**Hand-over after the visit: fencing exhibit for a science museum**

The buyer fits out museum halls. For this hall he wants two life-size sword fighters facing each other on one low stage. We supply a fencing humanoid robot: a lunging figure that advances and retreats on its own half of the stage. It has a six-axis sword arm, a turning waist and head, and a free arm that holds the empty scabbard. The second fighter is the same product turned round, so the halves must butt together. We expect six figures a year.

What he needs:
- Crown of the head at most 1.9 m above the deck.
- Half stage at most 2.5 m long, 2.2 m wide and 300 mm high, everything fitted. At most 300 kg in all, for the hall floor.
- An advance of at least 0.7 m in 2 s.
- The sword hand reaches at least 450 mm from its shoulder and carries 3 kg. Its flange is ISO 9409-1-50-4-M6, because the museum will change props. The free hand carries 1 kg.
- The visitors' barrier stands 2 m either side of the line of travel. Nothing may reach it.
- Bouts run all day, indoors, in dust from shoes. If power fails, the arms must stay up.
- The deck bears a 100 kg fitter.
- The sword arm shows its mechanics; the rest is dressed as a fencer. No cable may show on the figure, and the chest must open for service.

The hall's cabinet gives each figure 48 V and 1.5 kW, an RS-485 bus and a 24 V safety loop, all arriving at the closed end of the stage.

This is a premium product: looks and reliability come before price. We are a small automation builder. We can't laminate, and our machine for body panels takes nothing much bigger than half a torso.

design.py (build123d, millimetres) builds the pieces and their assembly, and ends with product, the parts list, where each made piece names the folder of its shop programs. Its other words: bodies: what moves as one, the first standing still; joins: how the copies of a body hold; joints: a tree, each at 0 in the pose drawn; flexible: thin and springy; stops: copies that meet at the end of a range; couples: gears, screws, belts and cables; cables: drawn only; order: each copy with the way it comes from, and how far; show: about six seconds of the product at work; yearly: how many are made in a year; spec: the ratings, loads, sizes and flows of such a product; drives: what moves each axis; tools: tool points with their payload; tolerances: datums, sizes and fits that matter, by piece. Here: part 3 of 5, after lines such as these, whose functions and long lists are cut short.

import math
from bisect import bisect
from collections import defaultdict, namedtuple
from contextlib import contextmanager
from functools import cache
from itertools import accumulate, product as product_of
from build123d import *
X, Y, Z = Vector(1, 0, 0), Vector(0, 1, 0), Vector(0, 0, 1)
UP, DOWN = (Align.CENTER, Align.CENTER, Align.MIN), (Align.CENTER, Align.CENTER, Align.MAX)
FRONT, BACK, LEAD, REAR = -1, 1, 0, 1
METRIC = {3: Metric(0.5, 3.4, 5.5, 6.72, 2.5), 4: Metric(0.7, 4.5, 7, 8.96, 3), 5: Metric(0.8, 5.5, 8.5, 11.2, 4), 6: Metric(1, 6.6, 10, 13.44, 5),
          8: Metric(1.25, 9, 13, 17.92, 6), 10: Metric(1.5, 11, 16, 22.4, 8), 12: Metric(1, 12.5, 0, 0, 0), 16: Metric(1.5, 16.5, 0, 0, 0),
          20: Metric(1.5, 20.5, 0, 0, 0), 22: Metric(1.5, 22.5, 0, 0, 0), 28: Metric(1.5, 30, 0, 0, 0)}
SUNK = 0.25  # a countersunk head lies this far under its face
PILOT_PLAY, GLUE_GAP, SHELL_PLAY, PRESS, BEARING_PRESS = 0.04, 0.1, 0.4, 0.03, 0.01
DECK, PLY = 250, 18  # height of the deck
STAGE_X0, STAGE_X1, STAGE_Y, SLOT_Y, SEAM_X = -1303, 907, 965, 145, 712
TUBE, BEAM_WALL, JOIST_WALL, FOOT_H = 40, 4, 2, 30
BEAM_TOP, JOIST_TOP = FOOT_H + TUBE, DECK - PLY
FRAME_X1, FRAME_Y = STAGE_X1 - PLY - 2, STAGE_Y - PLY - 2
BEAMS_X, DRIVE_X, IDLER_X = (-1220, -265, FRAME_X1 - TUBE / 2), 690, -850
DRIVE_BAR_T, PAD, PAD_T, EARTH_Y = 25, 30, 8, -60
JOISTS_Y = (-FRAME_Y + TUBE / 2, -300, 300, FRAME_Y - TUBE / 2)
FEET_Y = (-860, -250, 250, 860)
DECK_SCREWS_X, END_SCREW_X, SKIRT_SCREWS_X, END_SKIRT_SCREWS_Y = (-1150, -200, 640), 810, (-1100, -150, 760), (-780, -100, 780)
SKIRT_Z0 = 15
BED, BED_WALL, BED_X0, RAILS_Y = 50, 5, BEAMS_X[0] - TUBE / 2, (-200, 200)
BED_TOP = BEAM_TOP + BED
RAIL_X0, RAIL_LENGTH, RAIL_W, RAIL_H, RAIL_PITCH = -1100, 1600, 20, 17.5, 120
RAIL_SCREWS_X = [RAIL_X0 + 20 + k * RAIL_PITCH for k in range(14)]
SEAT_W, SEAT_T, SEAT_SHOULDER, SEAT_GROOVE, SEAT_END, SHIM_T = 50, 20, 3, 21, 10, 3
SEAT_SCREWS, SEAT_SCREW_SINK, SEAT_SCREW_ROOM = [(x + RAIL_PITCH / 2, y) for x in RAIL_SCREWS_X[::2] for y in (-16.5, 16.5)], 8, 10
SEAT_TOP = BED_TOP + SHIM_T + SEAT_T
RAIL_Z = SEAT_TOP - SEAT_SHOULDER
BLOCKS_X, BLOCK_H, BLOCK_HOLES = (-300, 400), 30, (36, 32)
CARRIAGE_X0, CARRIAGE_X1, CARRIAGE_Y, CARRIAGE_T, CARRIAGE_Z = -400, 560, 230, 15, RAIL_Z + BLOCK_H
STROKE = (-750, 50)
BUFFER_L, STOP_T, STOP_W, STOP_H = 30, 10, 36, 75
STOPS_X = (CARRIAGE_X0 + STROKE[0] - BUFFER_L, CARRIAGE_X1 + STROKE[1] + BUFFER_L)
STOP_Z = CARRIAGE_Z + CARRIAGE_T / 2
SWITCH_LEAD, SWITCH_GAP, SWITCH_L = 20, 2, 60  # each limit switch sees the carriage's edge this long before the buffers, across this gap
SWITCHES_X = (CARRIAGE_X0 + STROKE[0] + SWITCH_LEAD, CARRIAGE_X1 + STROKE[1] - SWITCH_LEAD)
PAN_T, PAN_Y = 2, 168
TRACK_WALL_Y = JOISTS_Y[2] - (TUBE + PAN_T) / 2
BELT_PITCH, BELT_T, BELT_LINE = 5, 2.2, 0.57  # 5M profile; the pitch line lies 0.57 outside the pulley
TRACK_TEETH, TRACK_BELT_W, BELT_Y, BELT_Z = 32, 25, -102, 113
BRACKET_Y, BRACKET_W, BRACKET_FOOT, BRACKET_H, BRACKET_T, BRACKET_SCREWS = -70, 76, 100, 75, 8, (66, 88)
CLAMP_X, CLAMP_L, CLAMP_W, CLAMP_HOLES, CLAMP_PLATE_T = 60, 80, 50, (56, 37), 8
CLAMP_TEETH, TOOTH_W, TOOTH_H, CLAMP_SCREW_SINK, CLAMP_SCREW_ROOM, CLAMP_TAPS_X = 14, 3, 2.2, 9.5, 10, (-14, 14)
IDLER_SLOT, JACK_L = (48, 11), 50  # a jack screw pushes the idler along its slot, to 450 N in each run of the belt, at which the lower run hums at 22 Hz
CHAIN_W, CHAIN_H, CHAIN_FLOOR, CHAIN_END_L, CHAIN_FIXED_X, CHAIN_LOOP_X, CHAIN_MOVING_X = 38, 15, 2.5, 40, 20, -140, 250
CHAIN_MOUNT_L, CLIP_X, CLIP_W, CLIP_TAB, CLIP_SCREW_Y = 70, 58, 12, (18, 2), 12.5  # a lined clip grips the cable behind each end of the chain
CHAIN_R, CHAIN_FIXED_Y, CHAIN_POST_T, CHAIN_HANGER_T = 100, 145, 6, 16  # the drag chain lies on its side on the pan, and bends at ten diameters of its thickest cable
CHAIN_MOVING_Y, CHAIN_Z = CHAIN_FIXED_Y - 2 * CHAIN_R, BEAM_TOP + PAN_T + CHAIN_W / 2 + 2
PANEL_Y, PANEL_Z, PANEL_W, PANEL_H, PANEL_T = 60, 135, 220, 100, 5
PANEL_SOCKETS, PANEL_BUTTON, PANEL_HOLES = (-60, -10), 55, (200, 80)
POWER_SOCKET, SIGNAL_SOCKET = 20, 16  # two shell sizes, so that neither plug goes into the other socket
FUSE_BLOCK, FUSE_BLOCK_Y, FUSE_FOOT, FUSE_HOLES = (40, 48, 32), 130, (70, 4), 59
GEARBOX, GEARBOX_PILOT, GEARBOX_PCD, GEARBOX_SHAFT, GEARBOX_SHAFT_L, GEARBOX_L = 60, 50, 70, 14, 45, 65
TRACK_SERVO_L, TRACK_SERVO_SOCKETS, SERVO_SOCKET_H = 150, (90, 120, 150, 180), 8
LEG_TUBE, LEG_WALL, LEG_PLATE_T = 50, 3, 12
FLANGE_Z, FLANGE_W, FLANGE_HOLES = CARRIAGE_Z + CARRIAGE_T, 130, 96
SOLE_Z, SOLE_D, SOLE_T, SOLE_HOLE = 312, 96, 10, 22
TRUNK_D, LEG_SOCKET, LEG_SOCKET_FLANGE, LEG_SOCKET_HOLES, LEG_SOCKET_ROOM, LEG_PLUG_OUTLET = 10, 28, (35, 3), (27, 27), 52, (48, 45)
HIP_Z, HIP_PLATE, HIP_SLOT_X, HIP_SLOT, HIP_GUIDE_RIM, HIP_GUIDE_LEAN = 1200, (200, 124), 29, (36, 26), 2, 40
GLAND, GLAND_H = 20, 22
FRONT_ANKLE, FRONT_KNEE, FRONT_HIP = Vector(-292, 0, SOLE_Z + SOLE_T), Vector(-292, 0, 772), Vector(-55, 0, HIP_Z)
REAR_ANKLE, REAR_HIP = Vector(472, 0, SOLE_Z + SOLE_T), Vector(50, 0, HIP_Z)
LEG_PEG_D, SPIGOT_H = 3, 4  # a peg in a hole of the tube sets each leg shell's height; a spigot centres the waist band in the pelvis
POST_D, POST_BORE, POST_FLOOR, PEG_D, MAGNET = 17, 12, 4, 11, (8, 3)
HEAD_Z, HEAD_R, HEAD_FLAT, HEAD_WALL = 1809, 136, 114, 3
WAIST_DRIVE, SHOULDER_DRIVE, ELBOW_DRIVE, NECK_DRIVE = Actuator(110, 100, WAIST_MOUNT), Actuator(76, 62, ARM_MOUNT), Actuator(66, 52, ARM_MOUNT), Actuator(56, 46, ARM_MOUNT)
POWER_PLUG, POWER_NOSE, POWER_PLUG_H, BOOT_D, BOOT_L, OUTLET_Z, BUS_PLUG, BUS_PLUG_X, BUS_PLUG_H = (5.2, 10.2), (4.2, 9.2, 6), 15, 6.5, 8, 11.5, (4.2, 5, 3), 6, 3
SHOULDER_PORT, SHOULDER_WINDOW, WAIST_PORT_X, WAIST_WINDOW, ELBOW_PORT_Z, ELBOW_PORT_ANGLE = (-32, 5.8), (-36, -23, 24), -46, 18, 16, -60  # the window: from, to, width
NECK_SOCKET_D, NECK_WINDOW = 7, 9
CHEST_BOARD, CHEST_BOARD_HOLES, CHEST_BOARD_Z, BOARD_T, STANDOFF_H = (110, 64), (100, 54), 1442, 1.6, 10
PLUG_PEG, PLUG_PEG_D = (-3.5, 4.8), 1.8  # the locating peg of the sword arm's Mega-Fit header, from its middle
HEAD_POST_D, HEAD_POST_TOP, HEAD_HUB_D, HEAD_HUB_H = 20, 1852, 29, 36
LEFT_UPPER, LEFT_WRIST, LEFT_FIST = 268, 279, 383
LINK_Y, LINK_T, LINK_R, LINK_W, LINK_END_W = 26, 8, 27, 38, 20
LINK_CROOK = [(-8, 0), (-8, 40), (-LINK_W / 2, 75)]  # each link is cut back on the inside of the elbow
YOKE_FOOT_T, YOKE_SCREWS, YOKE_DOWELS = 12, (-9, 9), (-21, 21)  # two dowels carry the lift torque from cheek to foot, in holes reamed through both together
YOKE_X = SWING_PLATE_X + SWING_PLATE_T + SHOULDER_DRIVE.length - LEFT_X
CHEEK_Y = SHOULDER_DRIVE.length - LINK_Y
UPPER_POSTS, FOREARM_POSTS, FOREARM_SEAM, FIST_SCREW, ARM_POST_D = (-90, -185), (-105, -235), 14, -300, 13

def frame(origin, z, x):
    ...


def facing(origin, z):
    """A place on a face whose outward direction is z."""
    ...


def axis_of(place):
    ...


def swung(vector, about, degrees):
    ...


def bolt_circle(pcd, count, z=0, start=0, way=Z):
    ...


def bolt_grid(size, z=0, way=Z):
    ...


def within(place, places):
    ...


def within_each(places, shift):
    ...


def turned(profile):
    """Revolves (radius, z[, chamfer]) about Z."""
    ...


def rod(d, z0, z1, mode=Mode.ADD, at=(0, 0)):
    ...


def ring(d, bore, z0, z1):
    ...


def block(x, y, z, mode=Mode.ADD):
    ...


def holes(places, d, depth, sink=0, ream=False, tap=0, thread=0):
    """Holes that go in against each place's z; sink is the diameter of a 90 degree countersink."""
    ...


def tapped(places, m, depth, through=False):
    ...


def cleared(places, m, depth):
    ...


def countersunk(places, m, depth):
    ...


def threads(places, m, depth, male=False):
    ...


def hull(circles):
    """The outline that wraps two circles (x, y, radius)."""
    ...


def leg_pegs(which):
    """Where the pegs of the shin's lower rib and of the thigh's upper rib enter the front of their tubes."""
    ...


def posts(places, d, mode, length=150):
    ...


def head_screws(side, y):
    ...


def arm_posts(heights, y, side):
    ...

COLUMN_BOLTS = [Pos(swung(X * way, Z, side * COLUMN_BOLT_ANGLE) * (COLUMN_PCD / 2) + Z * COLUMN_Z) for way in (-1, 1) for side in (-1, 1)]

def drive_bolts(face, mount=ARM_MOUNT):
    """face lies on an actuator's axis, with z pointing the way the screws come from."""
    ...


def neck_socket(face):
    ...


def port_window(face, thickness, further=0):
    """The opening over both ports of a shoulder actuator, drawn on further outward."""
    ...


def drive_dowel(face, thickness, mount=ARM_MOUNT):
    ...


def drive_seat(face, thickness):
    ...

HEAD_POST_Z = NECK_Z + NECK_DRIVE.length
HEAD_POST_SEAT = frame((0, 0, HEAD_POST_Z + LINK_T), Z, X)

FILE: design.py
HEAD_SET_SCREW = facing((HEAD_HUB_D / 2, 0, HEAD_POST_Z + HEAD_HUB_H - 12), X)


def make_head_hub():
    bore, boss, flange, top = (HEAD_POST_D + PILOT_PLAY) / 2, HEAD_HUB_D / 2, HEAD_POST_Z + LINK_T, HEAD_POST_Z + HEAD_HUB_H
    with BuildPart() as hub:
        turned([(bore, HEAD_POST_Z, 0.3), (LINK_R, HEAD_POST_Z, 0.5), (LINK_R, flange, 0.5), (boss, flange), (boss, top, 0.5), (bore, top, 0.5)])
        countersunk(drive_bolts(HEAD_POST_SEAT), 4, LINK_T)
        drive_dowel(HEAD_POST_SEAT, LINK_T)
        tapped([HEAD_SET_SCREW], 4, boss - bore + 0.3, through=True)
    return hub.part


def make_head_post():
    with BuildPart() as post:
        rod(HEAD_POST_D, HEAD_POST_Z + 2, HEAD_POST_TOP)
        tapped(within(Pos(0, 0, HEAD_Z), head_screws(FRONT, HEAD_POST_D / 2) + head_screws(BACK, HEAD_POST_D / 2)), 4, 14)
    return post.part


YOKE_SEAT = frame((YOKE_X + YOKE_FOOT_T, 0, 0), X, Z)
CHEEK_SEAT = frame((0, CHEEK_Y + LINK_T, 0), Y, X)
YOKE_BOLTS, YOKE_PINS = ([facing((YOKE_X + YOKE_FOOT_T / 2, CHEEK_Y + LINK_T, z), Y) for z in heights] for heights in (YOKE_SCREWS, YOKE_DOWELS))
CHEEK_CABLE_X, BUSH_L, BUSH_RIM = -52, 8, 2


def make_yoke_foot():
    with BuildPart() as foot:
        with BuildSketch(Plane.YZ.offset(YOKE_X)):
            Circle(LINK_R)
            Rectangle(CHEEK_Y, 2 * LINK_R, align=(Align.MIN, Align.CENTER))
        extrude(amount=YOKE_FOOT_T)
        drive_seat(YOKE_SEAT, YOKE_FOOT_T)
        tapped(within_each(YOKE_BOLTS, Pos(0, 0, -LINK_T)), 6, 14)
        holes(within_each(YOKE_PINS, Pos(0, 0, -LINK_T)), 6, 10, ream=True)
    return foot.part


def make_cable_bush(hole, cable_d):
    """Grips a cable where it leaves the swing actuator or enters the leg, so that its twist stays in the free length."""
    r, bore = hole / 2, cable_d / 2
    with BuildPart() as bush:
        turned([(bore, -BUSH_L), (r, -BUSH_L, 0.5), (r, 0), (r + BUSH_RIM, 0), (r + BUSH_RIM, BUSH_RIM), (bore + 2, BUSH_RIM), (bore, -BUSH_L / 2)])
    return bush.part


def make_yoke_cheek():
    with BuildPart() as cheek:
        with BuildSketch(Plane.XZ.offset(-CHEEK_Y)):
            Circle(LINK_R)
            Rectangle(-YOKE_X, 2 * LINK_R, align=(Align.MAX, Align.CENTER))
        extrude(amount=-LINK_T)
        port_window(CHEEK_SEAT, LINK_T)
        drive_seat(CHEEK_SEAT, LINK_T)
        cleared(YOKE_BOLTS, 6, LINK_T)
        holes(YOKE_PINS, 6, LINK_T, ream=True)
        holes([CHEEK_SEAT * Pos(CHEEK_CABLE_X, SHOULDER_PORT[1], 0)], 14, LINK_T, sink=17)
    return cheek.part


UPPER_SEATS = [frame((0, -LINK_Y - LINK_T, z), -Y, X) for z in (0, -LEFT_UPPER)]
FOREARM_SEAT = frame((0, LINK_Y + LINK_T, 0), Y, X)


def make_upper_arm_link():
    with BuildPart() as link:
        with BuildSketch(Plane.XZ.offset(LINK_Y)) as outline:
            with Locations((0, 0), (0, -LEFT_UPPER)):
                Circle(LINK_R)
            Polygon((-LINK_W / 2, 0), *[(x, z - LEFT_UPPER) for x, z in LINK_CROOK[::-1]], (LINK_W / 2, -LEFT_UPPER), (LINK_W / 2, 0), align=None)
            fillet([v for v in outline.vertices() if abs(v.X) < LINK_W / 2 + 1], 6)
        extrude(amount=LINK_T)
        for seat in UPPER_SEATS:
            drive_seat(seat, LINK_T)
        holes(arm_posts(UPPER_POSTS, -LINK_Y - LINK_T, FRONT), 4, LINK_T)
    return link.part


def make_forearm_link():
    with BuildPart() as link:
        with BuildSketch(Plane.XZ.offset(-LINK_Y)):
            Circle(LINK_R)
            taper = [(LINK_END_W / 2, FIST_SCREW - 14), (LINK_END_W / 2, 20 - LEFT_WRIST), (LINK_W / 2, FOREARM_POSTS[0])]
            Polygon(*taper, (LINK_W / 2, 0), *[(x, -z) for x, z in LINK_CROOK], *[(-x, z) for x, z in taper[::-1]], align=None)
        extrude(amount=-LINK_T)
        drive_seat(FOREARM_SEAT, LINK_T)
        holes(arm_posts(FOREARM_POSTS, LINK_Y + LINK_T, BACK), 4, LINK_T)
        tapped(arm_posts([FIST_SCREW], LINK_Y + LINK_T, BACK), 4, LINK_T, through=True)
    return link.part


def make_distribution_board():
    with BuildPart() as board:
        with BuildSketch():
            RectangleRounded(*CHEST_BOARD, 3)
        extrude(amount=BOARD_T)
        holes(bolt_grid(CHEST_BOARD_HOLES, BOARD_T), 3.2, BOARD_T)
        with Locations(CHEST_PLUGS["sword arm"]):
            rod(PLUG_PEG_D, 0, BOARD_T, Mode.SUBTRACT, PLUG_PEG)
    return board.part

# Bought drives. An actuator stands on its back at z = 0, with a pilot and a dowel on each face

BACK_FACE = Rot(180, 0, 0)


def actuator_threads(drive, face):
    return threads(drive_bolts(face, drive.mount), drive.mount.screw, 2.5 * drive.mount.screw)


def drive_ports(drive):
    """(supply, bus) sockets, with z outward. The elbow's are in its side and look up the arm; a shoulder's second supply socket is turned round, for the lead that goes on."""
    way, (x, y) = swung(X, Z, ELBOW_PORT_ANGLE), SHOULDER_PORT
    seats = {WAIST_DRIVE: [BACK_FACE * Pos(WAIST_PORT_X, 0, 0)], SHOULDER_DRIVE: [BACK_FACE * Pos(x, side * y, 0) for side in (1, -1)],
             ELBOW_DRIVE: [frame(way * (drive.d / 2) + Z * ELBOW_PORT_Z, way, Z)], NECK_DRIVE: []}[drive]
    return [(seat * Rot(0, 0, 180 * k), seat * Pos(BUS_PLUG_X, 0, 0)) for k, seat in enumerate(seats)]


def power_nose(place, mode=Mode.ADD):
    with BuildSketch(Plane(place)) as nose:
        Rectangle(*POWER_NOSE[:2])
        chamfer(nose.vertices().group_by(Axis.Y)[-1], 1.2)  # key
    extrude(nose.sketch, -POWER_NOSE[2], mode=mode)


def make_power_plug(angled):
    with BuildPart() as plug:
        with BuildSketch():
            RectangleRounded(*POWER_PLUG, 1.5)
        extrude(amount=POWER_PLUG_H)
        power_nose(Location())
        posts([facing((0, 0, OUTLET_Z), -X) if angled else Pos(0, 0, POWER_PLUG_H - 1)], BOOT_D, Mode.ADD, BOOT_L)
    return plug.part


def make_bus_plug():
    with BuildPart() as plug:
        Box(*BUS_PLUG, align=DOWN)
        Box(BUS_PLUG[0] + 0.4, BUS_PLUG[1] + 0.4, BUS_PLUG_H, align=UP)
    return plug.part


def make_actuator_case(drive):
    mount, r = drive.mount, drive.d / 2
    sleeve, pilot, flange = mount.bore / 2 + 2.1, (mount.pilot - PILOT_PLAY) / 2, drive.length - 3.5 * mount.screw
    with BuildPart() as case:
        turned([(sleeve, -2), (pilot, -2, 0.3), (pilot, 0), (r, 0, 2), (r, drive.length - 1, 1), (mount.output / 2 + 0.05, drive.length - 1), (mount.output / 2 + 0.05, flange), (sleeve, flange)])
        rod(mount.screw, -4, 0, at=(mount.pcd / 2, 0))
        for supply, bus in drive_ports(drive):
            power_nose(supply, Mode.SUBTRACT)
            with Locations(bus):
                Box(*BUS_PLUG, align=DOWN, mode=Mode.SUBTRACT)
        if drive is NECK_DRIVE:
            with Locations(neck_socket(BACK_FACE)):
                rod(NECK_SOCKET_D, -8, 0, Mode.SUBTRACT)
                block((NECK_SOCKET_D / 2 - 1, NECK_SOCKET_D / 2 + 0.5), (-0.6, 0.6), (-8, -1))  # key
        tapped(drive_bolts(BACK_FACE, mount), mount.screw, 2.5 * mount.screw)
    return case.part


def make_actuator_output(drive):
    mount, top = drive.mount, drive.length
    bore, pilot, flange = mount.bore / 2, (mount.pilot - PILOT_PLAY) / 2, top - 3.5 * mount.screw + 0.1
    with BuildPart() as output:
        turned([(bore, 0), (bore + 2, 0), (bore + 2, flange), (mount.output / 2, flange), (mount.output / 2, top), (pilot, top), (pilot, top + 2, 0.3), (bore, top + 2)])
        rod(mount.screw, top, top + 4, at=(mount.pcd / 2, 0))
        tapped(drive_bolts(Pos(0, 0, top), mount), mount.screw, 2.5 * mount.screw)
    return output.part


def gearbox_bolts(z, way):
    return bolt_circle(GEARBOX_PCD, 4, z, 45, way)


def make_gearmotor_case(servo_length, sockets):
    """A servo on its planetary gearbox; the mounting face is z = 0 and the shaft points to +z."""
    with BuildPart() as case:
        with BuildSketch():
            RectangleRounded(GEARBOX, GEARBOX, 3)
        extrude(amount=-14)
        rod(GEARBOX - 2, -GEARBOX_L, -14)
        with BuildSketch(Plane.XY.offset(-GEARBOX_L)) as motor:
            Rectangle(GEARBOX, GEARBOX)
            chamfer(motor.vertices(), 6)
        extrude(amount=-servo_length)
        posts([facing((GEARBOX / 2, 0, -at), X) for at in sockets], 14, Mode.ADD, SERVO_SOCKET_H)
        rod(GEARBOX_PILOT - PILOT_PLAY, 0, 3)
        rod(GEARBOX_SHAFT + 3.1, -25, 3, Mode.SUBTRACT)
        tapped(gearbox_bolts(0, Z), 5, 12)
    return case.part


def make_gearmotor_shaft():
    with BuildPart() as shaft:
        rod(GEARBOX_SHAFT + 3, -24.9, 4)
        rod(GEARBOX_SHAFT, 4, GEARBOX_SHAFT_L)
        block((4, GEARBOX_SHAFT / 2 + 2), (-2.5, 2.5), (18, GEARBOX_SHAFT_L - 2))
    return shaft.part


def pulley_r(teeth):
    return teeth * BELT_PITCH / (2 * math.pi) - BELT_LINE


def toothed(teeth, z0, z1):
    with BuildSketch(Plane.XY.offset(z0)) as wheel:
        Circle(pulley_r(teeth))
        with PolarLocations(pulley_r(teeth) - 0.6, teeth):
            Circle(1.55, mode=Mode.SUBTRACT)
    extrude(wheel.sketch, z1 - z0)


def flanged(teeth, width):
    """A pulley between z = 0 and width + 4."""
    toothed(teeth, 1.5, width + 2.5)
    for z in (0, width + 2.5):
        rod(2 * pulley_r(teeth) + 6, z, z + 1.5)


PULLEY_HUB_D, PULLEY_HUB_L = 28, 9
PULLEY_SET_SCREW = facing((0, PULLEY_HUB_D / 2, -PULLEY_HUB_L / 2), Y)


def make_drive_pulley(teeth, width):
    with BuildPart() as pulley:
        flanged(teeth, width)
        rod(PULLEY_HUB_D, -PULLEY_HUB_L, 0)
        rod(GEARBOX_SHAFT + 0.02, -PULLEY_HUB_L, width + 4, Mode.SUBTRACT)
        block((0, GEARBOX_SHAFT / 2 + 2.3), (-2.52, 2.52), (-PULLEY_HUB_L, width + 4), Mode.SUBTRACT)
        tapped([PULLEY_SET_SCREW], 4, 8, through=True)
    return pulley.part


def belt_loop(wheels, width):
    """A toothed belt round two pulleys (x, y, teeth)."""
    with BuildPart() as belt:
        for more, mode in ((BELT_T, Mode.ADD), (0, Mode.SUBTRACT)):
            extrude(hull([(x, y, pulley_r(teeth) + more) for x, y, teeth in wheels]), width / 2, both=True, mode=mode)
    return belt.part


# ======== Leg frame and carriage ========

def leg_tube(start, end, cut_start, cut_end, pegs):
    """A square tube along z, between two planes of the figure."""
    lying = frame(start, end - start, Y).inverse()
    with BuildPart() as tube:
        with BuildSketch(Plane.XY.offset(-40)):
            RectangleRounded(LEG_TUBE, LEG_TUBE, 2 * LEG_WALL)
            RectangleRounded(LEG_TUBE - 2 * LEG_WALL, LEG_TUBE - 2 * LEG_WALL, LEG_WALL, mode=Mode.SUBTRACT)
        extrude(amount=(end - start).length + 80)
        split(bisect_by=Plane(lying * facing(start, cut_start)))
        split(bisect_by=Plane(lying * facing(end, cut_end)), keep=Keep.BOTTOM)
        if pegs:
            holes(within(lying, pegs), LEG_PEG_D + SHELL_PLAY, LEG_WALL)
    return tube.part


KNEE_MITRE = (Z + (FRONT_HIP - FRONT_KNEE).normalized()).normalized()
RISER_Z = FLANGE_Z + LEG_PLATE_T
LEG_TUBES = {"shin": (FRONT_ANKLE, FRONT_KNEE, Z, KNEE_MITRE), "thigh": (FRONT_KNEE, FRONT_HIP, KNEE_MITRE, Z), "rear": (REAR_ANKLE, REAR_HIP, Z, Z), "riser": (Z * RISER_Z, Z * SOLE_Z, Z, Z)}


def make_leg_tube(which):
    pegs = {"shin": leg_pegs(LEAD)[:1], "thigh": leg_pegs(LEAD)[1:], "rear": leg_pegs(REAR), "riser": []}
    return leg_tube(*LEG_TUBES[which], pegs[which])


def make_riser_flange():
    with BuildPart() as flange:
        with BuildSketch():
            RectangleRounded(FLANGE_W, FLANGE_W, 12)
            Circle(METRIC[LEG_SOCKET].clear / 2, mode=Mode.SUBTRACT)
            with GridLocations(FLANGE_HOLES, FLANGE_HOLES, 2, 2):
                Circle(6, mode=Mode.SUBTRACT)
        extrude(amount=LEG_PLATE_T)
        tapped(bolt_grid(LEG_SOCKET_HOLES, 0, -Z), 3, LEG_PLATE_T, through=True)
    return flange.part


def make_sole_plate():
    with BuildPart() as plate:
        ring(SOLE_D, SOLE_HOLE, 0, SOLE_T)
    return plate.part


def make_hip_plate():
    with BuildPart() as plate:
        with BuildSketch(Plane.XY.offset(HIP_Z)):
            SlotOverall(*HIP_PLATE)
            with Locations((HIP_SLOT_X, 0)):
                SlotOverall(*HIP_SLOT, mode=Mode.SUBTRACT)
        extrude(amount=LEG_PLATE_T)
        tapped(COLUMN_BOLTS, 8, LEG_PLATE_T, through=True)
    return plate.part


HIP_WAY = Pos(HIP_SLOT_X, 0, HIP_Z + (LEG_PLATE_T + HIP_GUIDE_RIM) / 2) * Rot(0, -HIP_GUIDE_LEAN, 0)


def make_hip_guide():
    """Leads the trunk cable from the leaning leg toward the waist's axis, clear of the steel."""
    with BuildPart() as guide:
        for z, more, height in ((HIP_Z, -2 * GLUE_GAP, LEG_PLATE_T), (HIP_Z + LEG_PLATE_T, HIP_GUIDE_RIM, HIP_GUIDE_RIM)):
            with BuildSketch(Plane.XY.offset(z)):
                with Locations((HIP_SLOT_X, 0)):
                    SlotOverall(*(size + 2 * more for size in HIP_SLOT))
            extrude(amount=height)
        with Locations(HIP_WAY):
            Cylinder(TRUNK_D / 2 + 1.5, 4 * LEG_PLATE_T, mode=Mode.SUBTRACT)
    return guide.part


RISERS_X = (FRONT_ANKLE.X, REAR_ANKLE.X)
LEG_SOCKET_SEAT = facing((RISERS_X[1], 0, FLANGE_Z), -Z)
BLOCK_PLACES = [Pos(x, y, CARRIAGE_Z) for x in BLOCKS_X for y in RAILS_Y]
BLOCK_BOLTS = [p for place in BLOCK_PLACES for p in within(place, bolt_grid(BLOCK_HOLES, CARRIAGE_T))]
CLAMP_BOLTS = [Pos(CLAMP_X + x, BELT_Y, FLANGE_Z) for x in CLAMP_TAPS_X]
CHAIN_ENDS = (frame((CHAIN_FIXED_X, CHAIN_FIXED_Y + CHAIN_H / 2, CHAIN_Z), -Y, X), frame((CHAIN_MOVING_X, CHAIN_MOVING_Y - CHAIN_H / 2, CHAIN_Z), Y, X))
HANGER_Y = CHAIN_MOVING_Y - (CHAIN_H + CHAIN_HANGER_T) / 2
HANGER_BOLTS = [Pos(CHAIN_MOVING_X + x, HANGER_Y, FLANGE_Z) for x in (10, CHAIN_MOUNT_L - 10)]
CLIP_SEATS = [end * Pos(CLIP_X, 0, 0) * Rot(0, 0, turn) for end, turn in zip(CHAIN_ENDS, (0, 180))]


def chain_bolts(z):
    return [Pos(26, side * (CHAIN_W / 2 - 8), z) for side in (-1, 1)]


def clip_bolt(z):
    return [Pos(0, CLIP_SCREW_Y, z)]


def make_carriage():
    with BuildPart() as plate:
        with BuildSketch(Plane.XY.offset(CARRIAGE_Z)):
            with Locations(((CARRIAGE_X0 + CARRIAGE_X1) / 2, 0)):
                RectangleRounded(CARRIAGE_X1 - CARRIAGE_X0, 2 * CARRIAGE_Y, 8)
            with Locations((-75, 50), (205, 50)):
                RectangleRounded(250, 210, 25, mode=Mode.SUBTRACT)
            with Locations((RISERS_X[1], 0)):
                Circle(LEG_SOCKET_ROOM / 2, mode=Mode.SUBTRACT)
        extrude(amount=CARRIAGE_T)
        holes(BLOCK_BOLTS, 6, CARRIAGE_T)  # the blocks find their line on the rails before their screws are tightened
        cleared(CLAMP_BOLTS, 6, CARRIAGE_T)
        cleared(HANGER_BOLTS, 5, CARRIAGE_T)
        tapped([p for x in RISERS_X for p in within(Pos(x, 0, FLANGE_Z), bolt_grid((FLANGE_HOLES, FLANGE_HOLES)))], 10, CARRIAGE_T, through=True)
    return plate.part


def make_chain_hanger():
    with BuildPart() as hanger:
        block((CHAIN_MOVING_X, CHAIN_MOVING_X + CHAIN_MOUNT_L), (HANGER_Y - CHAIN_HANGER_T / 2, HANGER_Y + CHAIN_HANGER_T / 2), (CHAIN_Z - CHAIN_W / 2 + 2, CARRIAGE_Z))
        tapped(within_each(HANGER_BOLTS, Pos(0, 0, -CARRIAGE_T)), 5, 12)
        tapped(within(CHAIN_ENDS[1], chain_bolts(0)) + within(CLIP_SEATS[1], clip_bolt(0)), 5, CHAIN_HANGER_T, through=True)
    return hanger.part


BELT_TOP = BELT_Z + pulley_r(TRACK_TEETH)
CLAMP_SEATS = bolt_grid(CLAMP_HOLES, CARRIAGE_Z - CLAMP_SCREW_SINK)


def make_belt_clamp():
    with BuildPart() as clamp:
        with BuildSketch(Plane.XY.offset(BELT_TOP + 0.5)):
            RectangleRounded(CLAMP_L, CLAMP_W, 4)
        extrude(amount=CARRIAGE_Z - BELT_TOP - 0.5)
        block((-CLAMP_L, CLAMP_L), (-TRACK_BELT_W / 2 - 0.5, TRACK_BELT_W / 2 + 0.5), (BELT_TOP, BELT_TOP + BELT_T), Mode.SUBTRACT)
        posts(CLAMP_SEATS, CLAMP_SCREW_ROOM, Mode.SUBTRACT)
        cleared(CLAMP_SEATS, 5, CARRIAGE_Z - CLAMP_SCREW_SINK - BELT_TOP - 0.5)
        tapped([Pos(x, 0, CARRIAGE_Z) for x in CLAMP_TAPS_X], 6, 13)
    return clamp.part


def make_belt_clamp_plate():
    with BuildPart() as plate:
        with BuildSketch():
            RectangleRounded(CLAMP_L, CLAMP_W, 4)
        extrude(amount=CLAMP_PLATE_T)
        tapped(bolt_grid(CLAMP_HOLES, CLAMP_PLATE_T), 5, CLAMP_PLATE_T, through=True)
        with BuildSketch(Plane.XY.offset(CLAMP_PLATE_T)):
            with GridLocations(BELT_PITCH, 0, CLAMP_TEETH, 1):
                SlotCenterToCenter(TRACK_BELT_W, TOOTH_W, rotation=90)  # seven teeth of each end of the belt lie here
        extrude(amount=-TOOTH_H, mode=Mode.SUBTRACT)
    return plate.part


# ======== Stage ========

def square_tube(plane, side, wall, start, end):
    with BuildSketch(plane.offset(start)) as outline:
        RectangleRounded(side, side, wall + 1)
        RectangleRounded(side - 2 * wall, side - 2 * wall, 1, mode=Mode.SUBTRACT)
    extrude(outline.sketch, end - start)


def bracket_bolts(z):
    return [Pos(0, BRACKET_Y - y, z) for y in BRACKET_SCREWS]


TAPPING_PILOT = 3.8
DRIVE_BAR_Y = RAILS_Y[1] + BED / 2 + 10
EARTH_SEAT = facing((TUBE / 2, EARTH_Y, BEAM_TOP - DRIVE_BAR_T / 2), X)


def fuse_bolts(z):
    return [Pos(0, side * FUSE_HOLES / 2, z) for side in (-1, 1)]


def make_cross_beam():
    with BuildPart() as beam:
        square_tube(Plane.ZX, TUBE, BEAM_WALL, -FRAME_Y, FRAME_Y)
        holes([facing((0, y, -TUBE / 2), -Z) for y in FEET_Y], 10, BEAM_WALL)
        tapped([facing((TUBE / 2, y, 0), X) for y in END_SKIRT_SCREWS_Y] + within(Pos(0, FUSE_BLOCK_Y, 0), fuse_bolts(TUBE / 2)), 4, BEAM_WALL, through=True)
    return beam.part


def make_foot_pad():
    with BuildPart() as pad:
        with BuildSketch():
            RectangleRounded(PAD, PAD, 3)
        extrude(amount=PAD_T)
        tapped([Pos(0, 0, PAD_T)], 8, PAD_T, through=True)
    return pad.part


def make_drive_bar():
    with BuildPart() as bar:
        block((-TUBE / 2, TUBE / 2), (-DRIVE_BAR_Y, DRIVE_BAR_Y), (BEAM_TOP - DRIVE_BAR_T, BEAM_TOP))
        tapped(bracket_bolts(BEAM_TOP), 8, 15)
        tapped([EARTH_SEAT], 5, 11)
    return bar.part


def make_rail_bed():
    with BuildPart() as bed:
        square_tube(Plane.YZ, BED, BED_WALL, BED_X0, FRAME_X1)
        tapped(seat_bolts(BED / 2), 5, BED_WALL, through=True)
    return bed.part


def seat_bolts(z):
    return [Pos(x, y, z) for x, y in SEAT_SCREWS]


def make_rail_seat():
    x = (RAIL_X0 - SEAT_END, RAIL_X0 + RAIL_LENGTH + SEAT_END)
    with BuildPart() as seat:
        block(x, (-SEAT_W / 2, SEAT_W / 2), (SEAT_TOP - SEAT_T, SEAT_TOP))
        block(x, (RAIL_W / 2 - SEAT_GROOVE, RAIL_W / 2), (RAIL_Z, SEAT_TOP), Mode.SUBTRACT)
        posts(seat_bolts(SEAT_TOP - SEAT_SCREW_SINK), SEAT_SCREW_ROOM, Mode.SUBTRACT)
        holes(seat_bolts(SEAT_TOP - SEAT_SCREW_SINK), 6, SEAT_T - SEAT_SCREW_SINK)
        tapped([Pos(x, 0, RAIL_Z) for x in RAIL_SCREWS_X], 5, SEAT_T - SEAT_SHOULDER, through=True)
    return seat.part


def make_joist():
    with BuildPart() as joist:
        square_tube(Plane.YZ, TUBE, JOIST_WALL, STAGE_X0, FRAME_X1)
        holes([Pos(x, 0, TUBE / 2) for x in (*DECK_SCREWS_X, END_SCREW_X)], TAPPING_PILOT, JOIST_WALL)
        holes([facing((x, side * TUBE / 2, 0), Y * side) for x in SKIRT_SCREWS_X for side in (FRONT, BACK)], TAPPING_PILOT, JOIST_WALL)
    return joist.part


def make_deck_post():
    with BuildPart() as post:
        square_tube(Plane.XY, TUBE, JOIST_WALL, BEAM_TOP, JOIST_TOP - TUBE)
    return post.part


def make_stop_plate():
    with BuildPart() as plate:
        block((0, STOP_T), (-STOP_W / 2, STOP_W / 2), (BED_TOP, BED_TOP + STOP_H))
        tapped([facing((0, 0, STOP_Z), -X)], 8, STOP_T, through=True)
    return plate.part


def make_track_wall():
    with BuildPart() as wall:
        block((BED_X0, FRAME_X1), (-PAN_T / 2, PAN_T / 2), (BEAM_TOP, JOIST_TOP - TUBE))
        posts([facing((x, -PAN_T, STOP_Z), Y) for x in SWITCHES_X], METRIC[12].clear, Mode.SUBTRACT)
    return wall.part


def make_track_pan():
    x0, x1, notch, edge = BEAMS_X[0] - 5, DRIVE_X + 5, BRACKET_W / 2 + 6, BRACKET_Y + 6
    with BuildPart() as pan:
        with BuildSketch(Plane.XY.offset(BEAM_TOP)) as outline:
            Polygon((x0, -PAN_Y), (IDLER_X - notch, -PAN_Y), (IDLER_X - notch, edge), (IDLER_X + notch, edge), (IDLER_X + notch, -PAN_Y),
                    (DRIVE_X - notch, -PAN_Y), (DRIVE_X - notch, edge), (x1, edge), (x1, PAN_Y), (x0, PAN_Y), align=None)
            fillet(outline.vertices(), 3)
        extrude(amount=PAN_T)
    return pan.part


def make_chain_post():
    face = CHAIN_FIXED_Y + CHAIN_H / 2
    with BuildPart() as post:
        block((CHAIN_FIXED_X, CHAIN_FIXED_X + CHAIN_MOUNT_L), (face, face + CHAIN_POST_T), (BEAM_TOP + PAN_T, CHAIN_Z + CHAIN_W / 2))
        tapped(within(CHAIN_ENDS[0], chain_bolts(0)) + within(CLIP_SEATS[0], clip_bolt(0)), 5, CHAIN_POST_T, through=True)
    return post.part


BRACKET_FACE = frame((0, BRACKET_Y, BELT_Z), -Y, X)


def angle_bracket():
    block((-BRACKET_W / 2, BRACKET_W / 2), (BRACKET_Y - BRACKET_FOOT, BRACKET_Y), (BEAM_TOP, BEAM_TOP + BRACKET_T))
    block((-BRACKET_W / 2, BRACKET_W / 2), (BRACKET_Y - BRACKET_T, BRACKET_Y), (BEAM_TOP, BEAM_TOP + BRACKET_H))


def make_motor_bracket():
    with BuildPart() as bracket:
        angle_bracket()
        with Locations(BRACKET_FACE):
            rod(GEARBOX_PILOT, 0, BRACKET_T, Mode.SUBTRACT)
        cleared(within(BRACKET_FACE, gearbox_bolts(0, -Z)), 5, BRACKET_T)
        cleared(bracket_bolts(BEAM_TOP + BRACKET_T), 8, BRACKET_T)
    return bracket.part


JACK_SEAT = facing((BRACKET_W / 2, BRACKET_Y - BRACKET_T / 2, BELT_Z), X)


def make_idler_bracket():
    with BuildPart() as bracket:
        angle_bracket()
        with BuildSketch(Plane(BRACKET_FACE)):
            SlotOverall(*IDLER_SLOT)
        extrude(amount=BRACKET_T, mode=Mode.SUBTRACT)
        tapped([JACK_SEAT], 5, (BRACKET_W - IDLER_SLOT[0]) / 2 + 1, through=True)
        cleared(bracket_bolts(BEAM_TOP + BRACKET_T), 8, BRACKET_T)
    return bracket.part


def deck_bolts(side):
    return [Pos(x, side * y, DECK) for x in DECK_SCREWS_X for y in JOISTS_Y[2:]]


def wood_holes(places):
    holes(places, 5.2, PLY, sink=9.8)


def make_deck_panel(side):
    with BuildPart() as panel:
        block((STAGE_X0, SEAM_X - 1), (side * SLOT_Y, side * STAGE_Y), (JOIST_TOP, DECK))
        wood_holes(deck_bolts(side))
    return panel.part


END_BOLTS = [Pos(END_SCREW_X, y, DECK) for y in JOISTS_Y]


def make_end_panel():
    with BuildPart() as panel:
        block((SEAM_X + 1, STAGE_X1), (-STAGE_Y, STAGE_Y), (JOIST_TOP, DECK))
        wood_holes(END_BOLTS)
    return panel.part


def skirt_bolts(side):
    return [facing((x, side * (FRAME_Y + PLY), JOIST_TOP - TUBE / 2), Y * side) for x in SKIRT_SCREWS_X]


def make_side_skirt(side):
    with BuildPart() as skirt:
        block((STAGE_X0, FRAME_X1), (side * FRAME_Y, side * (FRAME_Y + PLY)), (SKIRT_Z0, JOIST_TOP))
        wood_holes(skirt_bolts(side))
    return skirt.part


PANEL = frame((FRAME_X1 + PLY, PANEL_Y, PANEL_Z), X, Y)
END_SKIRT_BOLTS = [facing((FRAME_X1 + PLY, y, BEAM_TOP - TUBE / 2), X) for y in END_SKIRT_SCREWS_Y]


def make_end_skirt():
    with BuildPart() as skirt:
        block((FRAME_X1, FRAME_X1 + PLY), (-FRAME_Y - PLY, FRAME_Y + PLY), (SKIRT_Z0, JOIST_TOP))
        with BuildSketch(Plane(PANEL)):
            RectangleRounded(PANEL_W - 50, PANEL_H - 50, 8)
        extrude(amount=-PLY, mode=Mode.SUBTRACT)
        countersunk(END_SKIRT_BOLTS, 4, PLY)
        holes(within(PANEL, bolt_grid(PANEL_HOLES)), 2.8, PLY)
    return skirt.part


def make_connector_plate():
    with BuildPart() as plate:
        with BuildSketch():
            RectangleRounded(PANEL_W, PANEL_H, 6)
            for x, m in zip((*PANEL_SOCKETS, PANEL_BUTTON), (POWER_SOCKET, SIGNAL_SOCKET, 22)):
                with Locations((x, 0)):
                    Circle(METRIC[m].clear / 2, mode=Mode.SUBTRACT)
        extrude(amount=PANEL_T)
        holes(bolt_grid(PANEL_HOLES, PANEL_T), 4.5, PANEL_T, sink=8.2)
    return plate.part


# Bought parts of the stage

def make_rail():
    with BuildPart() as rail:
        with BuildSketch(Plane.YZ.offset(RAIL_X0)):
            Rectangle(RAIL_W, RAIL_H, align=(Align.CENTER, Align.MIN))
            with Locations((-RAIL_W / 2, 10), (RAIL_W / 2, 10)):
                Rectangle(4, 4, mode=Mode.SUBTRACT)
        extrude(amount=RAIL_LENGTH)
        posts([Pos(x, 0, 9) for x in RAIL_SCREWS_X], 9.5, Mode.SUBTRACT)
        holes([Pos(x, 0, 9) for x in RAIL_SCREWS_X], 6, 9)
    return rail.part


def make_rail_block():
    with BuildPart() as runner:
        block((-38.5, 38.5), (-22, 22), (4.6 - BLOCK_H, 0))
        block((-40, 40), (-RAIL_W / 2 - 0.05, RAIL_W / 2 + 0.05), (-BLOCK_H, RAIL_H + 0.05 - BLOCK_H), Mode.SUBTRACT)
        for side in (-1, 1):
            block((-38.5, 38.5), (side * (RAIL_W / 2 - 1.95), side * RAIL_W), (8.05 - BLOCK_H, 11.95 - BLOCK_H))
        tapped(bolt_grid(BLOCK_HOLES), 5, 6.5)
    return runner.part


def make_track_belt():
    return belt_loop([(IDLER_X, 0, TRACK_TEETH), (DRIVE_X, 0, TRACK_TEETH)], TRACK_BELT_W)


IDLER_Z = BRACKET_Y - BELT_Y - TRACK_BELT_W / 2 - 2


def make_idler_hub():
    with BuildPart() as hub:
        turned([(5, BRACKET_T), (13, BRACKET_T), (13, IDLER_Z - 0.1), (9, IDLER_Z - 0.1), (9, IDLER_Z + TRACK_BELT_W + 4), (5, IDLER_Z + TRACK_BELT_W + 4)])
    return hub.part


def make_idler_wheel():
    with BuildPart() as wheel:
        flanged(TRACK_TEETH, TRACK_BELT_W)
        rod(18.1, 0, TRACK_BELT_W + 4, Mode.SUBTRACT)
    return wheel.part


def make_chain_end():
    with BuildPart() as end:
        block((0, CHAIN_END_L), (-CHAIN_W / 2, CHAIN_W / 2), (0, CHAIN_H))
        block((0, CHAIN_END_L), (3 - CHAIN_W / 2, CHAIN_W / 2 - 3), (CHAIN_FLOOR, CHAIN_H), Mode.SUBTRACT)
        holes(chain_bolts(CHAIN_FLOOR), 5.3, CHAIN_FLOOR)
    return end.part


def make_cable_clip():
    with BuildPart() as clip:
        with BuildSketch(Plane.YZ):
            Rectangle(*CLIP_TAB, align=Align.MIN)
            with Locations((0, CHAIN_H / 2)):
                Circle(CHAIN_H / 2)
                Circle(TRUNK_D / 2, mode=Mode.SUBTRACT)
        extrude(amount=CLIP_W / 2, both=True)
        holes(clip_bolt(CLIP_TAB[1]), 5.3, CLIP_TAB[1])
    return clip.part


def make_fuse_block():
    with BuildPart() as fuses:
        Box(*FUSE_BLOCK, align=UP)
        Box(FUSE_BLOCK[0] / 2, *FUSE_FOOT, align=UP)
        cleared(fuse_bolts(FUSE_FOOT[1]), 4, FUSE_FOOT[1])
    return fuses.part


def make_leg_socket():
    (side, t), r = LEG_SOCKET_FLANGE, LEG_SOCKET / 2
    with BuildPart() as socket:
        turned([(0, -16), (r + 0.5, -16, 1), (r + 0.5, 0), (r, 0), (r, 20, 0.5), (r - 3, 20), (r - 3, 8), (0, 8)])
        with BuildSketch():
            RectangleRounded(side, side, 3)
        extrude(amount=t)
        block((-1.2, 1.2), (r - 4.5, r - 2), (8, 18))  # key
        holes(bolt_grid(LEG_SOCKET_HOLES, t), 3.2, t)
    return socket.part


def make_leg_plug():
    (reach, z), r = LEG_PLUG_OUTLET, LEG_SOCKET / 2
    with BuildPart() as plug:
        turned([(0, 20), (r, 20), (r, 8), (r + 4, 8, 0.5), (r + 4, 28, 1), (r - 1, 28), (r - 1, z + r, 4), (0, z + r)])
        posts([facing((0, 0, z), -X)], 2 * TRUNK_D, Mode.ADD, reach)
    return plug.part


def make_cable_gland():
    r, bore = GLAND / 2, TRUNK_D / 2
    with BuildPart() as gland:
        turned([(bore + 1.5, -8), (r, -8, 0.8), (r, GLAND_H, 3), (bore, GLAND_H), (bore, 8), (bore + 1.5, 8)])
        for z0, z1 in ((0, 4), (9, GLAND_H - 5)):  # the body's hexagon and the cap nut's
            with BuildSketch(Plane.XY.offset(z0)):
                RegularPolygon(r + 2, 6, major_radius=False)
                Circle(r - 1, mode=Mode.SUBTRACT)
            extrude(amount=z1 - z0)
    return gland.part


def make_levelling_foot():
    with BuildPart() as foot:
        turned([(0, 0), (20, 0), (20, 8, 2), (7, 10), (7, 14), (4, 14), (4, FOOT_H + 14), (0, FOOT_H + 14)])
    return foot.part


def make_buffer():
    with BuildPart() as buffer:
        turned([(0, -10), (4, -10), (4, 0), (15, 0), (15, BUFFER_L, 3), (0, BUFFER_L)])
    return buffer.part


def make_limit_switch():
    with BuildPart() as switch:
        rod(12, -SWITCH_L, 0)
    return switch.part


def make_earth_tag():
    with BuildPart() as tag:
        ring(10, 5.3, 0, 1)
        block((3.5, 8), (-2, 2), (0, 1))
        block((8, 16), (-2, 2), (0, 4))
    return tag.part


def make_panel_socket(m):
    r = m / 2
    with BuildPart() as socket:
        turned([(0, -22), (r, -22), (r, 0), (r + 4, 0), (r + 4, 4), (r + 1.5, 4), (r + 1.5, 20), (r - 1, 20), (r - 1, 8), (0, 8)])
        block((-1.2, 1.2), (r - 2.5, r), (8, 18))  # key
    return socket.part


def make_stop_button():
    with BuildPart() as button:
        turned([(0, -45), (10, -45), (10, -12), (11, -12), (11, 0), (15, 0), (15, 10), (9, 10), (9, 18), (20, 18), (20, 27, 3), (0, 29)])
    return button.part


# ======== Standard parts ========

def hex_socket(key, top, depth):
    with BuildSketch(Plane.XY.offset(top)) as socket:
        RegularPolygon(key / 2, 6, major_radius=False)
    extrude(socket.sketch, -depth, mode=Mode.SUBTRACT)


def make_cap_screw(m, length):
    head = METRIC[m].head / 2
    with BuildPart() as screw:
        turned([(0, -length), (m / 2, -length, 0.12 * m), (m / 2, 0), (head, 0), (head, m, 0.09 * m), (0, m)])
        hex_socket(METRIC[m].key, m, 0.55 * m)
    return screw.part


def make_sunk_screw(m, length):
    head = METRIC[m].sunk / 2
    with BuildPart() as screw:
        turned([(0, -length), (m / 2, -length, 0.1 * m), (m / 2, m / 2 - head), (head, 0), (0, 0)])
        hex_socket(0.62 * m, 0, 0.44 * m)
    return screw.part


def make_button_screw(m, length):
    head, top = 0.95 * m, 0.55 * m
    with BuildPart() as screw:
        with BuildSketch(Plane.XZ):
            with BuildLine():
                Polyline((0.38 * m, top), (0, top), (0, -length), (0.38 * m, -length), (m / 2, 0.12 * m - length), (m / 2, 0), (head, 0), (head, 0.08 * m))
                RadiusArc((head, 0.08 * m), (0.38 * m, top), -1.2 * m)
            make_face()
        revolve(axis=Axis.Z)
        hex_socket(0.62 * m, top, 0.35 * m)
    return screw.part


def make_hex_screw(m, length, across):
    with BuildPart() as screw:
        turned([(0, -length), (m / 2, -length, 0.12 * m), (m / 2, 0), (0, 0)])
        with BuildSketch():
            RegularPolygon(across / 2, 6, major_radius=False)
        extrude(amount=0.7 * m)
    return screw.part


def make_set_screw(m, length):
    with BuildPart() as screw:
        turned([(0, -length), (m / 2, -length, 0.12 * m), (m / 2, 0), (0, 0)])
        hex_socket(m / 2, 0, m / 2)
    return screw.part


def make_tapping_screw(d, length, sunk=0):
    head = [(d / 2, (d - sunk) / 2), (sunk / 2, 0), (0, 0)] if sunk else [(d / 2, 0), (0.94 * d, 0), (0.94 * d, 0.83 * d, 0.3 * d), (0, 0.83 * d)]
    with BuildPart() as screw:
        turned([(0, -length), (0.1 * d, -length), (d / 2, 0.8 * d - length), *head])
        hex_socket(0.55 * d, 0 if sunk else 0.83 * d, 0.4 * d)
    return screw.part


def make_washer(bore, d, thickness):
    with BuildPart() as washer:
        ring(d, bore, 0, thickness)
    return washer.part


def make_nut(m, across, height, insert=0):
    with BuildPart() as nut:
        with BuildSketch():
            RegularPolygon(across / 2, 6, major_radius=False)
            Circle(m / 2, mode=Mode.SUBTRACT)
        extrude(amount=height)
        if insert:
            ring(across - 1, m, height, height + insert)
    return nut.part


def make_dowel(d, length):
    with BuildPart() as pin:
        turned([(0, 0), (d / 2, 0, 0.1 * d), (d / 2, length, 0.1 * d), (0, length)])
    return pin.part


def make_magnet():
    with BuildPart() as magnet:
        rod(MAGNET[0], 0, MAGNET[1])
    return magnet.part


# ======== Assembly: where each copy sits, on which body, how it is held and in which order it goes in ========

PLACES, BODIES, JOINS, JOINTS, STOPS, COUPLES, DRIVES, CABLES = defaultdict(list), defaultdict(list), [], [], [], [], [], []
STEPS = [[]]


def copy_of(piece, place, body):
    PLACES[piece].append(place)
    BODIES[body].append(f"{piece}-{len(PLACES[piece])}")
    return BODIES[body][-1]


def step(names, way, travel):
    STEPS[-1].append({"put": names, "from": [round(v, 5) for v in way], "travel": travel})


def put(piece, place, body, way=Z, travel=60, **held):
    """One copy, brought in from that way; held: kind of join = the copy or copies that hold it."""
    name = copy_of(piece, place, body)
    step([name], way, travel)
    for kind, others in held.items():
        JOINS.extend([name, other, kind] for other in ([others] if isinstance(others, str) else others))
    return name


def put_in_place(piece, place, body, how):
    STEPS[-1].append({"put": [copy_of(piece, place, body)], "in_place": how})
    return BODIES[body][-1]


def fasten(piece, places, body, down=0, well=5):
    """Screws along each place's z; those that go in the same way are one step. well: how deep their heads may lie."""
    ways, down = defaultdict(list), down + SUNK * piece.startswith("Countersunk")
    for place in places:
        ways[tuple(round(v, 5) + 0 for v in axis_of(place))].append(copy_of(piece, place * Pos(0, 0, -down), body))
    for way, names in ways.items():
        step(names, way, float(piece.rpartition("x")[2]) + well if piece[-1].isdigit() else 25)
    return sum(ways.values(), [])


@contextmanager
def built_aside(name, way, travel):
    STEPS.append([])
    yield
    steps = STEPS.pop()
    STEPS[-1].append({"group": name, "steps": steps})
    step(["@" + name], way, travel)


def hinge(name, on, moves, place, span=None, **words):
    JOINTS.append({"name": name, "type": "hinge", "on": on, "moves": moves, "at": place.position, "axis": axis_of(place), **({"range": span} if span else {}), **words})


def drive(joint, by, rated, peak, speed, brake=True):
    DRIVES.append({"joint": joint, "by": by, "rated": rated, "peak": peak, "speed": speed, "brake": brake})


def way_in(place, vector):
    return (place * Pos(vector)).position - place.position


HERE = Location()
TRACK_SHAFT = Pos(DRIVE_X, 0, 0) * BRACKET_FACE
IDLER_AXLE = Pos(IDLER_X, 0, 0) * BRACKET_FACE
FUSE_SEAT = Pos(BEAMS_X[2], FUSE_BLOCK_Y, BEAM_TOP)
STOP_PLACES = [Pos(x, y, 0) * Rot(0, 0, turn) for y in RAILS_Y for x, turn in zip(STOPS_X, (180, 0))]


def gearmotor(name, face, body, shaft_body):
    pair = [copy_of(f"{name} gearmotor", face, body), copy_of(f"{name} gearmotor shaft", face, shaft_body)]
    step(pair, -axis_of(face), 60)
    return pair


def drive_pulley(piece, place, body):
    pulley = put(piece, place, body, axis_of(place), 50)
    fasten("Set screw M4x6", [place * PULLEY_SET_SCREW], body, 1)
    return pulley


def cable_clip(seat, body):
    put("Cable clip", seat, body, axis_of(seat), 20)
    fasten("Screw M5x10", within(seat, clip_bolt(CLIP_TAB[1])), body)

def build_stage():
    """The welded frame, the track and the carriage."""
    beam_z = FOOT_H + TUBE / 2
    beams = [put("Cross beam", Pos(x, 0, beam_z), "stage") for x in BEAMS_X]
    beds = [put("Rail bed", Pos(0, y, BEAM_TOP + BED / 2), "stage", weld=beams) for y in RAILS_Y]
    bars = [put("Drive bar", Pos(x, 0, 0), "stage", -Z, weld=beds) for x in (DRIVE_X, IDLER_X)]
    pan = put("Track pan", HERE, "stage", weld=[*beams[:2], *bars])
    put("Chain post", HERE, "stage", weld=pan)
    for (x, beam), y in product_of(zip(BEAMS_X, beams), FEET_Y):
        put("Foot pad", Pos(x, y, FOOT_H - PAD_T), "stage", -Z, 20, weld=beam)
    for k, place in enumerate(STOP_PLACES):
        put("Stop plate", place, "stage", weld=beds[k // 2])
    for y in JOISTS_Y:
        under = [put("Deck post", Pos(x, y, 0), "stage", weld=beam) for x, beam in zip(BEAMS_X, beams)]
        put("Joist", Pos(0, y, JOIST_TOP - TUBE / 2), "stage", weld=under)
        if y in JOISTS_Y[1:3]:
            put("Track wall", Pos(0, math.copysign(TRACK_WALL_Y, y), 0), "stage", weld=under)
    for piece, z in (("Thin nut M8", FOOT_H - PAD_T - 4), ("Levelling foot", 0)):
        step([copy_of(piece, Pos(x, y, z), "stage") for x in BEAMS_X for y in FEET_Y], -Z, 30)
    earth = Pos(DRIVE_X, 0, 0) * EARTH_SEAT
    put("Earth tag", earth, "stage", X, 20)
    fasten("Screw M5x10", [earth], "stage", -1)
    put("Fuse block", FUSE_SEAT, "stage")
    fasten("Screw M4x10", within(FUSE_SEAT, fuse_bolts(FUSE_FOOT[1])), "stage")
    with built_aside("track drive", Z, 120):
        put("Motor bracket", Pos(DRIVE_X, 0, 0), "stage")
        motor = gearmotor("Track", TRACK_SHAFT, "stage", "track pulley")
        fasten("Screw M5x16", within(TRACK_SHAFT, gearbox_bolts(BRACKET_T, Z)), "stage")
        pulley = drive_pulley("Track pulley", TRACK_SHAFT * Pos(0, 0, IDLER_Z), "track pulley")
    put("Idler bracket", Pos(IDLER_X, 0, 0), "stage")
    fasten("Screw M8x20", [p for x in (DRIVE_X, IDLER_X) for p in within(Pos(x, 0, 0), bracket_bolts(BEAM_TOP + BRACKET_T))], "stage")
    idler = [copy_of("Idler hub", IDLER_AXLE, "stage"), copy_of("Idler wheel", IDLER_AXLE * Pos(0, 0, IDLER_Z), "idler")]
    step(idler, Z, 80)
    put("Washer M10", IDLER_AXLE * Rot(180, 0, 0), "stage", Y, 20)
    fasten("Screw M10x65", [IDLER_AXLE * Rot(180, 0, 0)], "stage", -2)
    put("Lock nut M10", IDLER_AXLE * Pos(0, 0, IDLER_Z + TRACK_BELT_W + 4), "stage", -Y, 20)
    belt = put_in_place("Track belt", frame((0, BELT_Y, BELT_Z), -Y, X), "stage", "wound")
    put("Belt clamp plate", Pos(CLAMP_X, BELT_Y, BELT_TOP - CLAMP_PLATE_T), "carriage", Y, 60)
    clamp = put("Belt clamp", Pos(CLAMP_X, BELT_Y, 0), "carriage")
    fasten("Screw M5x30", within(Pos(CLAMP_X, BELT_Y, 0), CLAMP_SEATS), "carriage", well=CLAMP_SCREW_SINK)  # the belt is closed and tensioned before the carriage goes on
    jack = Pos(IDLER_X, 0, 0) * JACK_SEAT
    with built_aside("jack screw", X, JACK_L):
        put("Hex screw M5x50", jack * Pos(0, 0, JACK_L + 10 / 2 - BRACKET_W / 2), "stage")  # its tip bears on the idler's M10 axle
        put("Nut M5", jack, "stage", -X, JACK_L)
    blocks = [copy_of("Rail block", place, "carriage") for place in BLOCK_PLACES]
    for k, y in enumerate(RAILS_Y):
        step([copy_of("Seat shim", place, "stage") for place in within(Pos(0, y, 0), seat_bolts(BED_TOP))], Z, 20)
        put("Rail seat", Pos(0, y, 0), "stage")
        fasten("Screw M5x20", within(Pos(0, y, 0), seat_bolts(SEAT_TOP - SEAT_SCREW_SINK)), "stage")
        put("Rail", Pos(0, y, RAIL_Z), "stage")
        fasten("Screw M5x20", [Pos(x, y, RAIL_Z + 9) for x in RAIL_SCREWS_X], "stage")
        for name, x in zip(blocks[k::2], BLOCKS_X):
            STEPS[-1].append({"put": [name], "path": [X * (RAIL_X0 + RAIL_LENGTH + 45 - x), Z * 60]})
    for seat in within_each(STOP_PLACES, facing((0, 0, STOP_Z), -X)):
        put("Buffer", seat, "stage", axis_of(seat), 25)
    for x in SWITCHES_X:
        put("Limit switch", facing((x, CARRIAGE_Y + SWITCH_GAP, STOP_Z), -Y), "stage", Y, SWITCH_L)
        for side in (FRONT, BACK):
            put("Thin nut M12", facing((x, TRACK_WALL_Y + side * PAN_T / 2, STOP_Z), Y * side), "stage", Y * side, 50)  # the two nuts set the gap
    put("Chain end", CHAIN_ENDS[0], "stage")
    fasten("Screw M5x10", within(CHAIN_ENDS[0], chain_bolts(CHAIN_FLOOR)), "stage")
    cable_clip(CLIP_SEATS[0], "stage")
    with built_aside("carriage", Z, 100):
        put("Carriage", HERE, "carriage")
        put("Chain hanger", HERE, "carriage", -Z, 20)
        fasten("Screw M5x25", HANGER_BOLTS, "carriage")
        put("Chain end", CHAIN_ENDS[1], "carriage", Y, 20)
        fasten("Screw M5x12", within(CHAIN_ENDS[1], chain_bolts(CHAIN_FLOOR)), "carriage")
        cable_clip(CLIP_SEATS[1], "carriage")
    fasten("Screw M5x20", BLOCK_BOLTS, "carriage")
    fasten("Screw M6x25", CLAMP_BOLTS, "carriage")
    JOINTS.append({"name": "track", "type": "slide", "on": "stage", "moves": "carriage", "at": (0, 0, CARRIAGE_Z), "axis": X, "range": STROKE})
    STOPS.extend({"joint": "track", "at": end, "between": ["Carriage-1", buffer]} for end, buffer in zip(STROKE, ("Buffer-1", "Buffer-2")))
    hinge("track pulley", "stage", "track pulley", TRACK_SHAFT)
    hinge("idler", "stage", "idler", IDLER_AXLE)
    COUPLES.append({"follows": "track pulley", "drive": "track", "ratio": -360 / (TRACK_TEETH * BELT_PITCH), "between": [pulley, clamp], "belt": belt})
    COUPLES.append({"follows": "idler", "drive": "track pulley", "between": [idler[1], pulley], "belt": belt})
    drive("track", motor, 150, 450, 500)


def bond_halves(name, place, across, held_by, sides=("front", "back")):
    front = put(f"{name} {sides[0]}", place, "carriage", -across, 160, glue=held_by)
    return front, put(f"{name} {sides[1]}", place, "carriage", across, 160, glue=[front, *held_by])
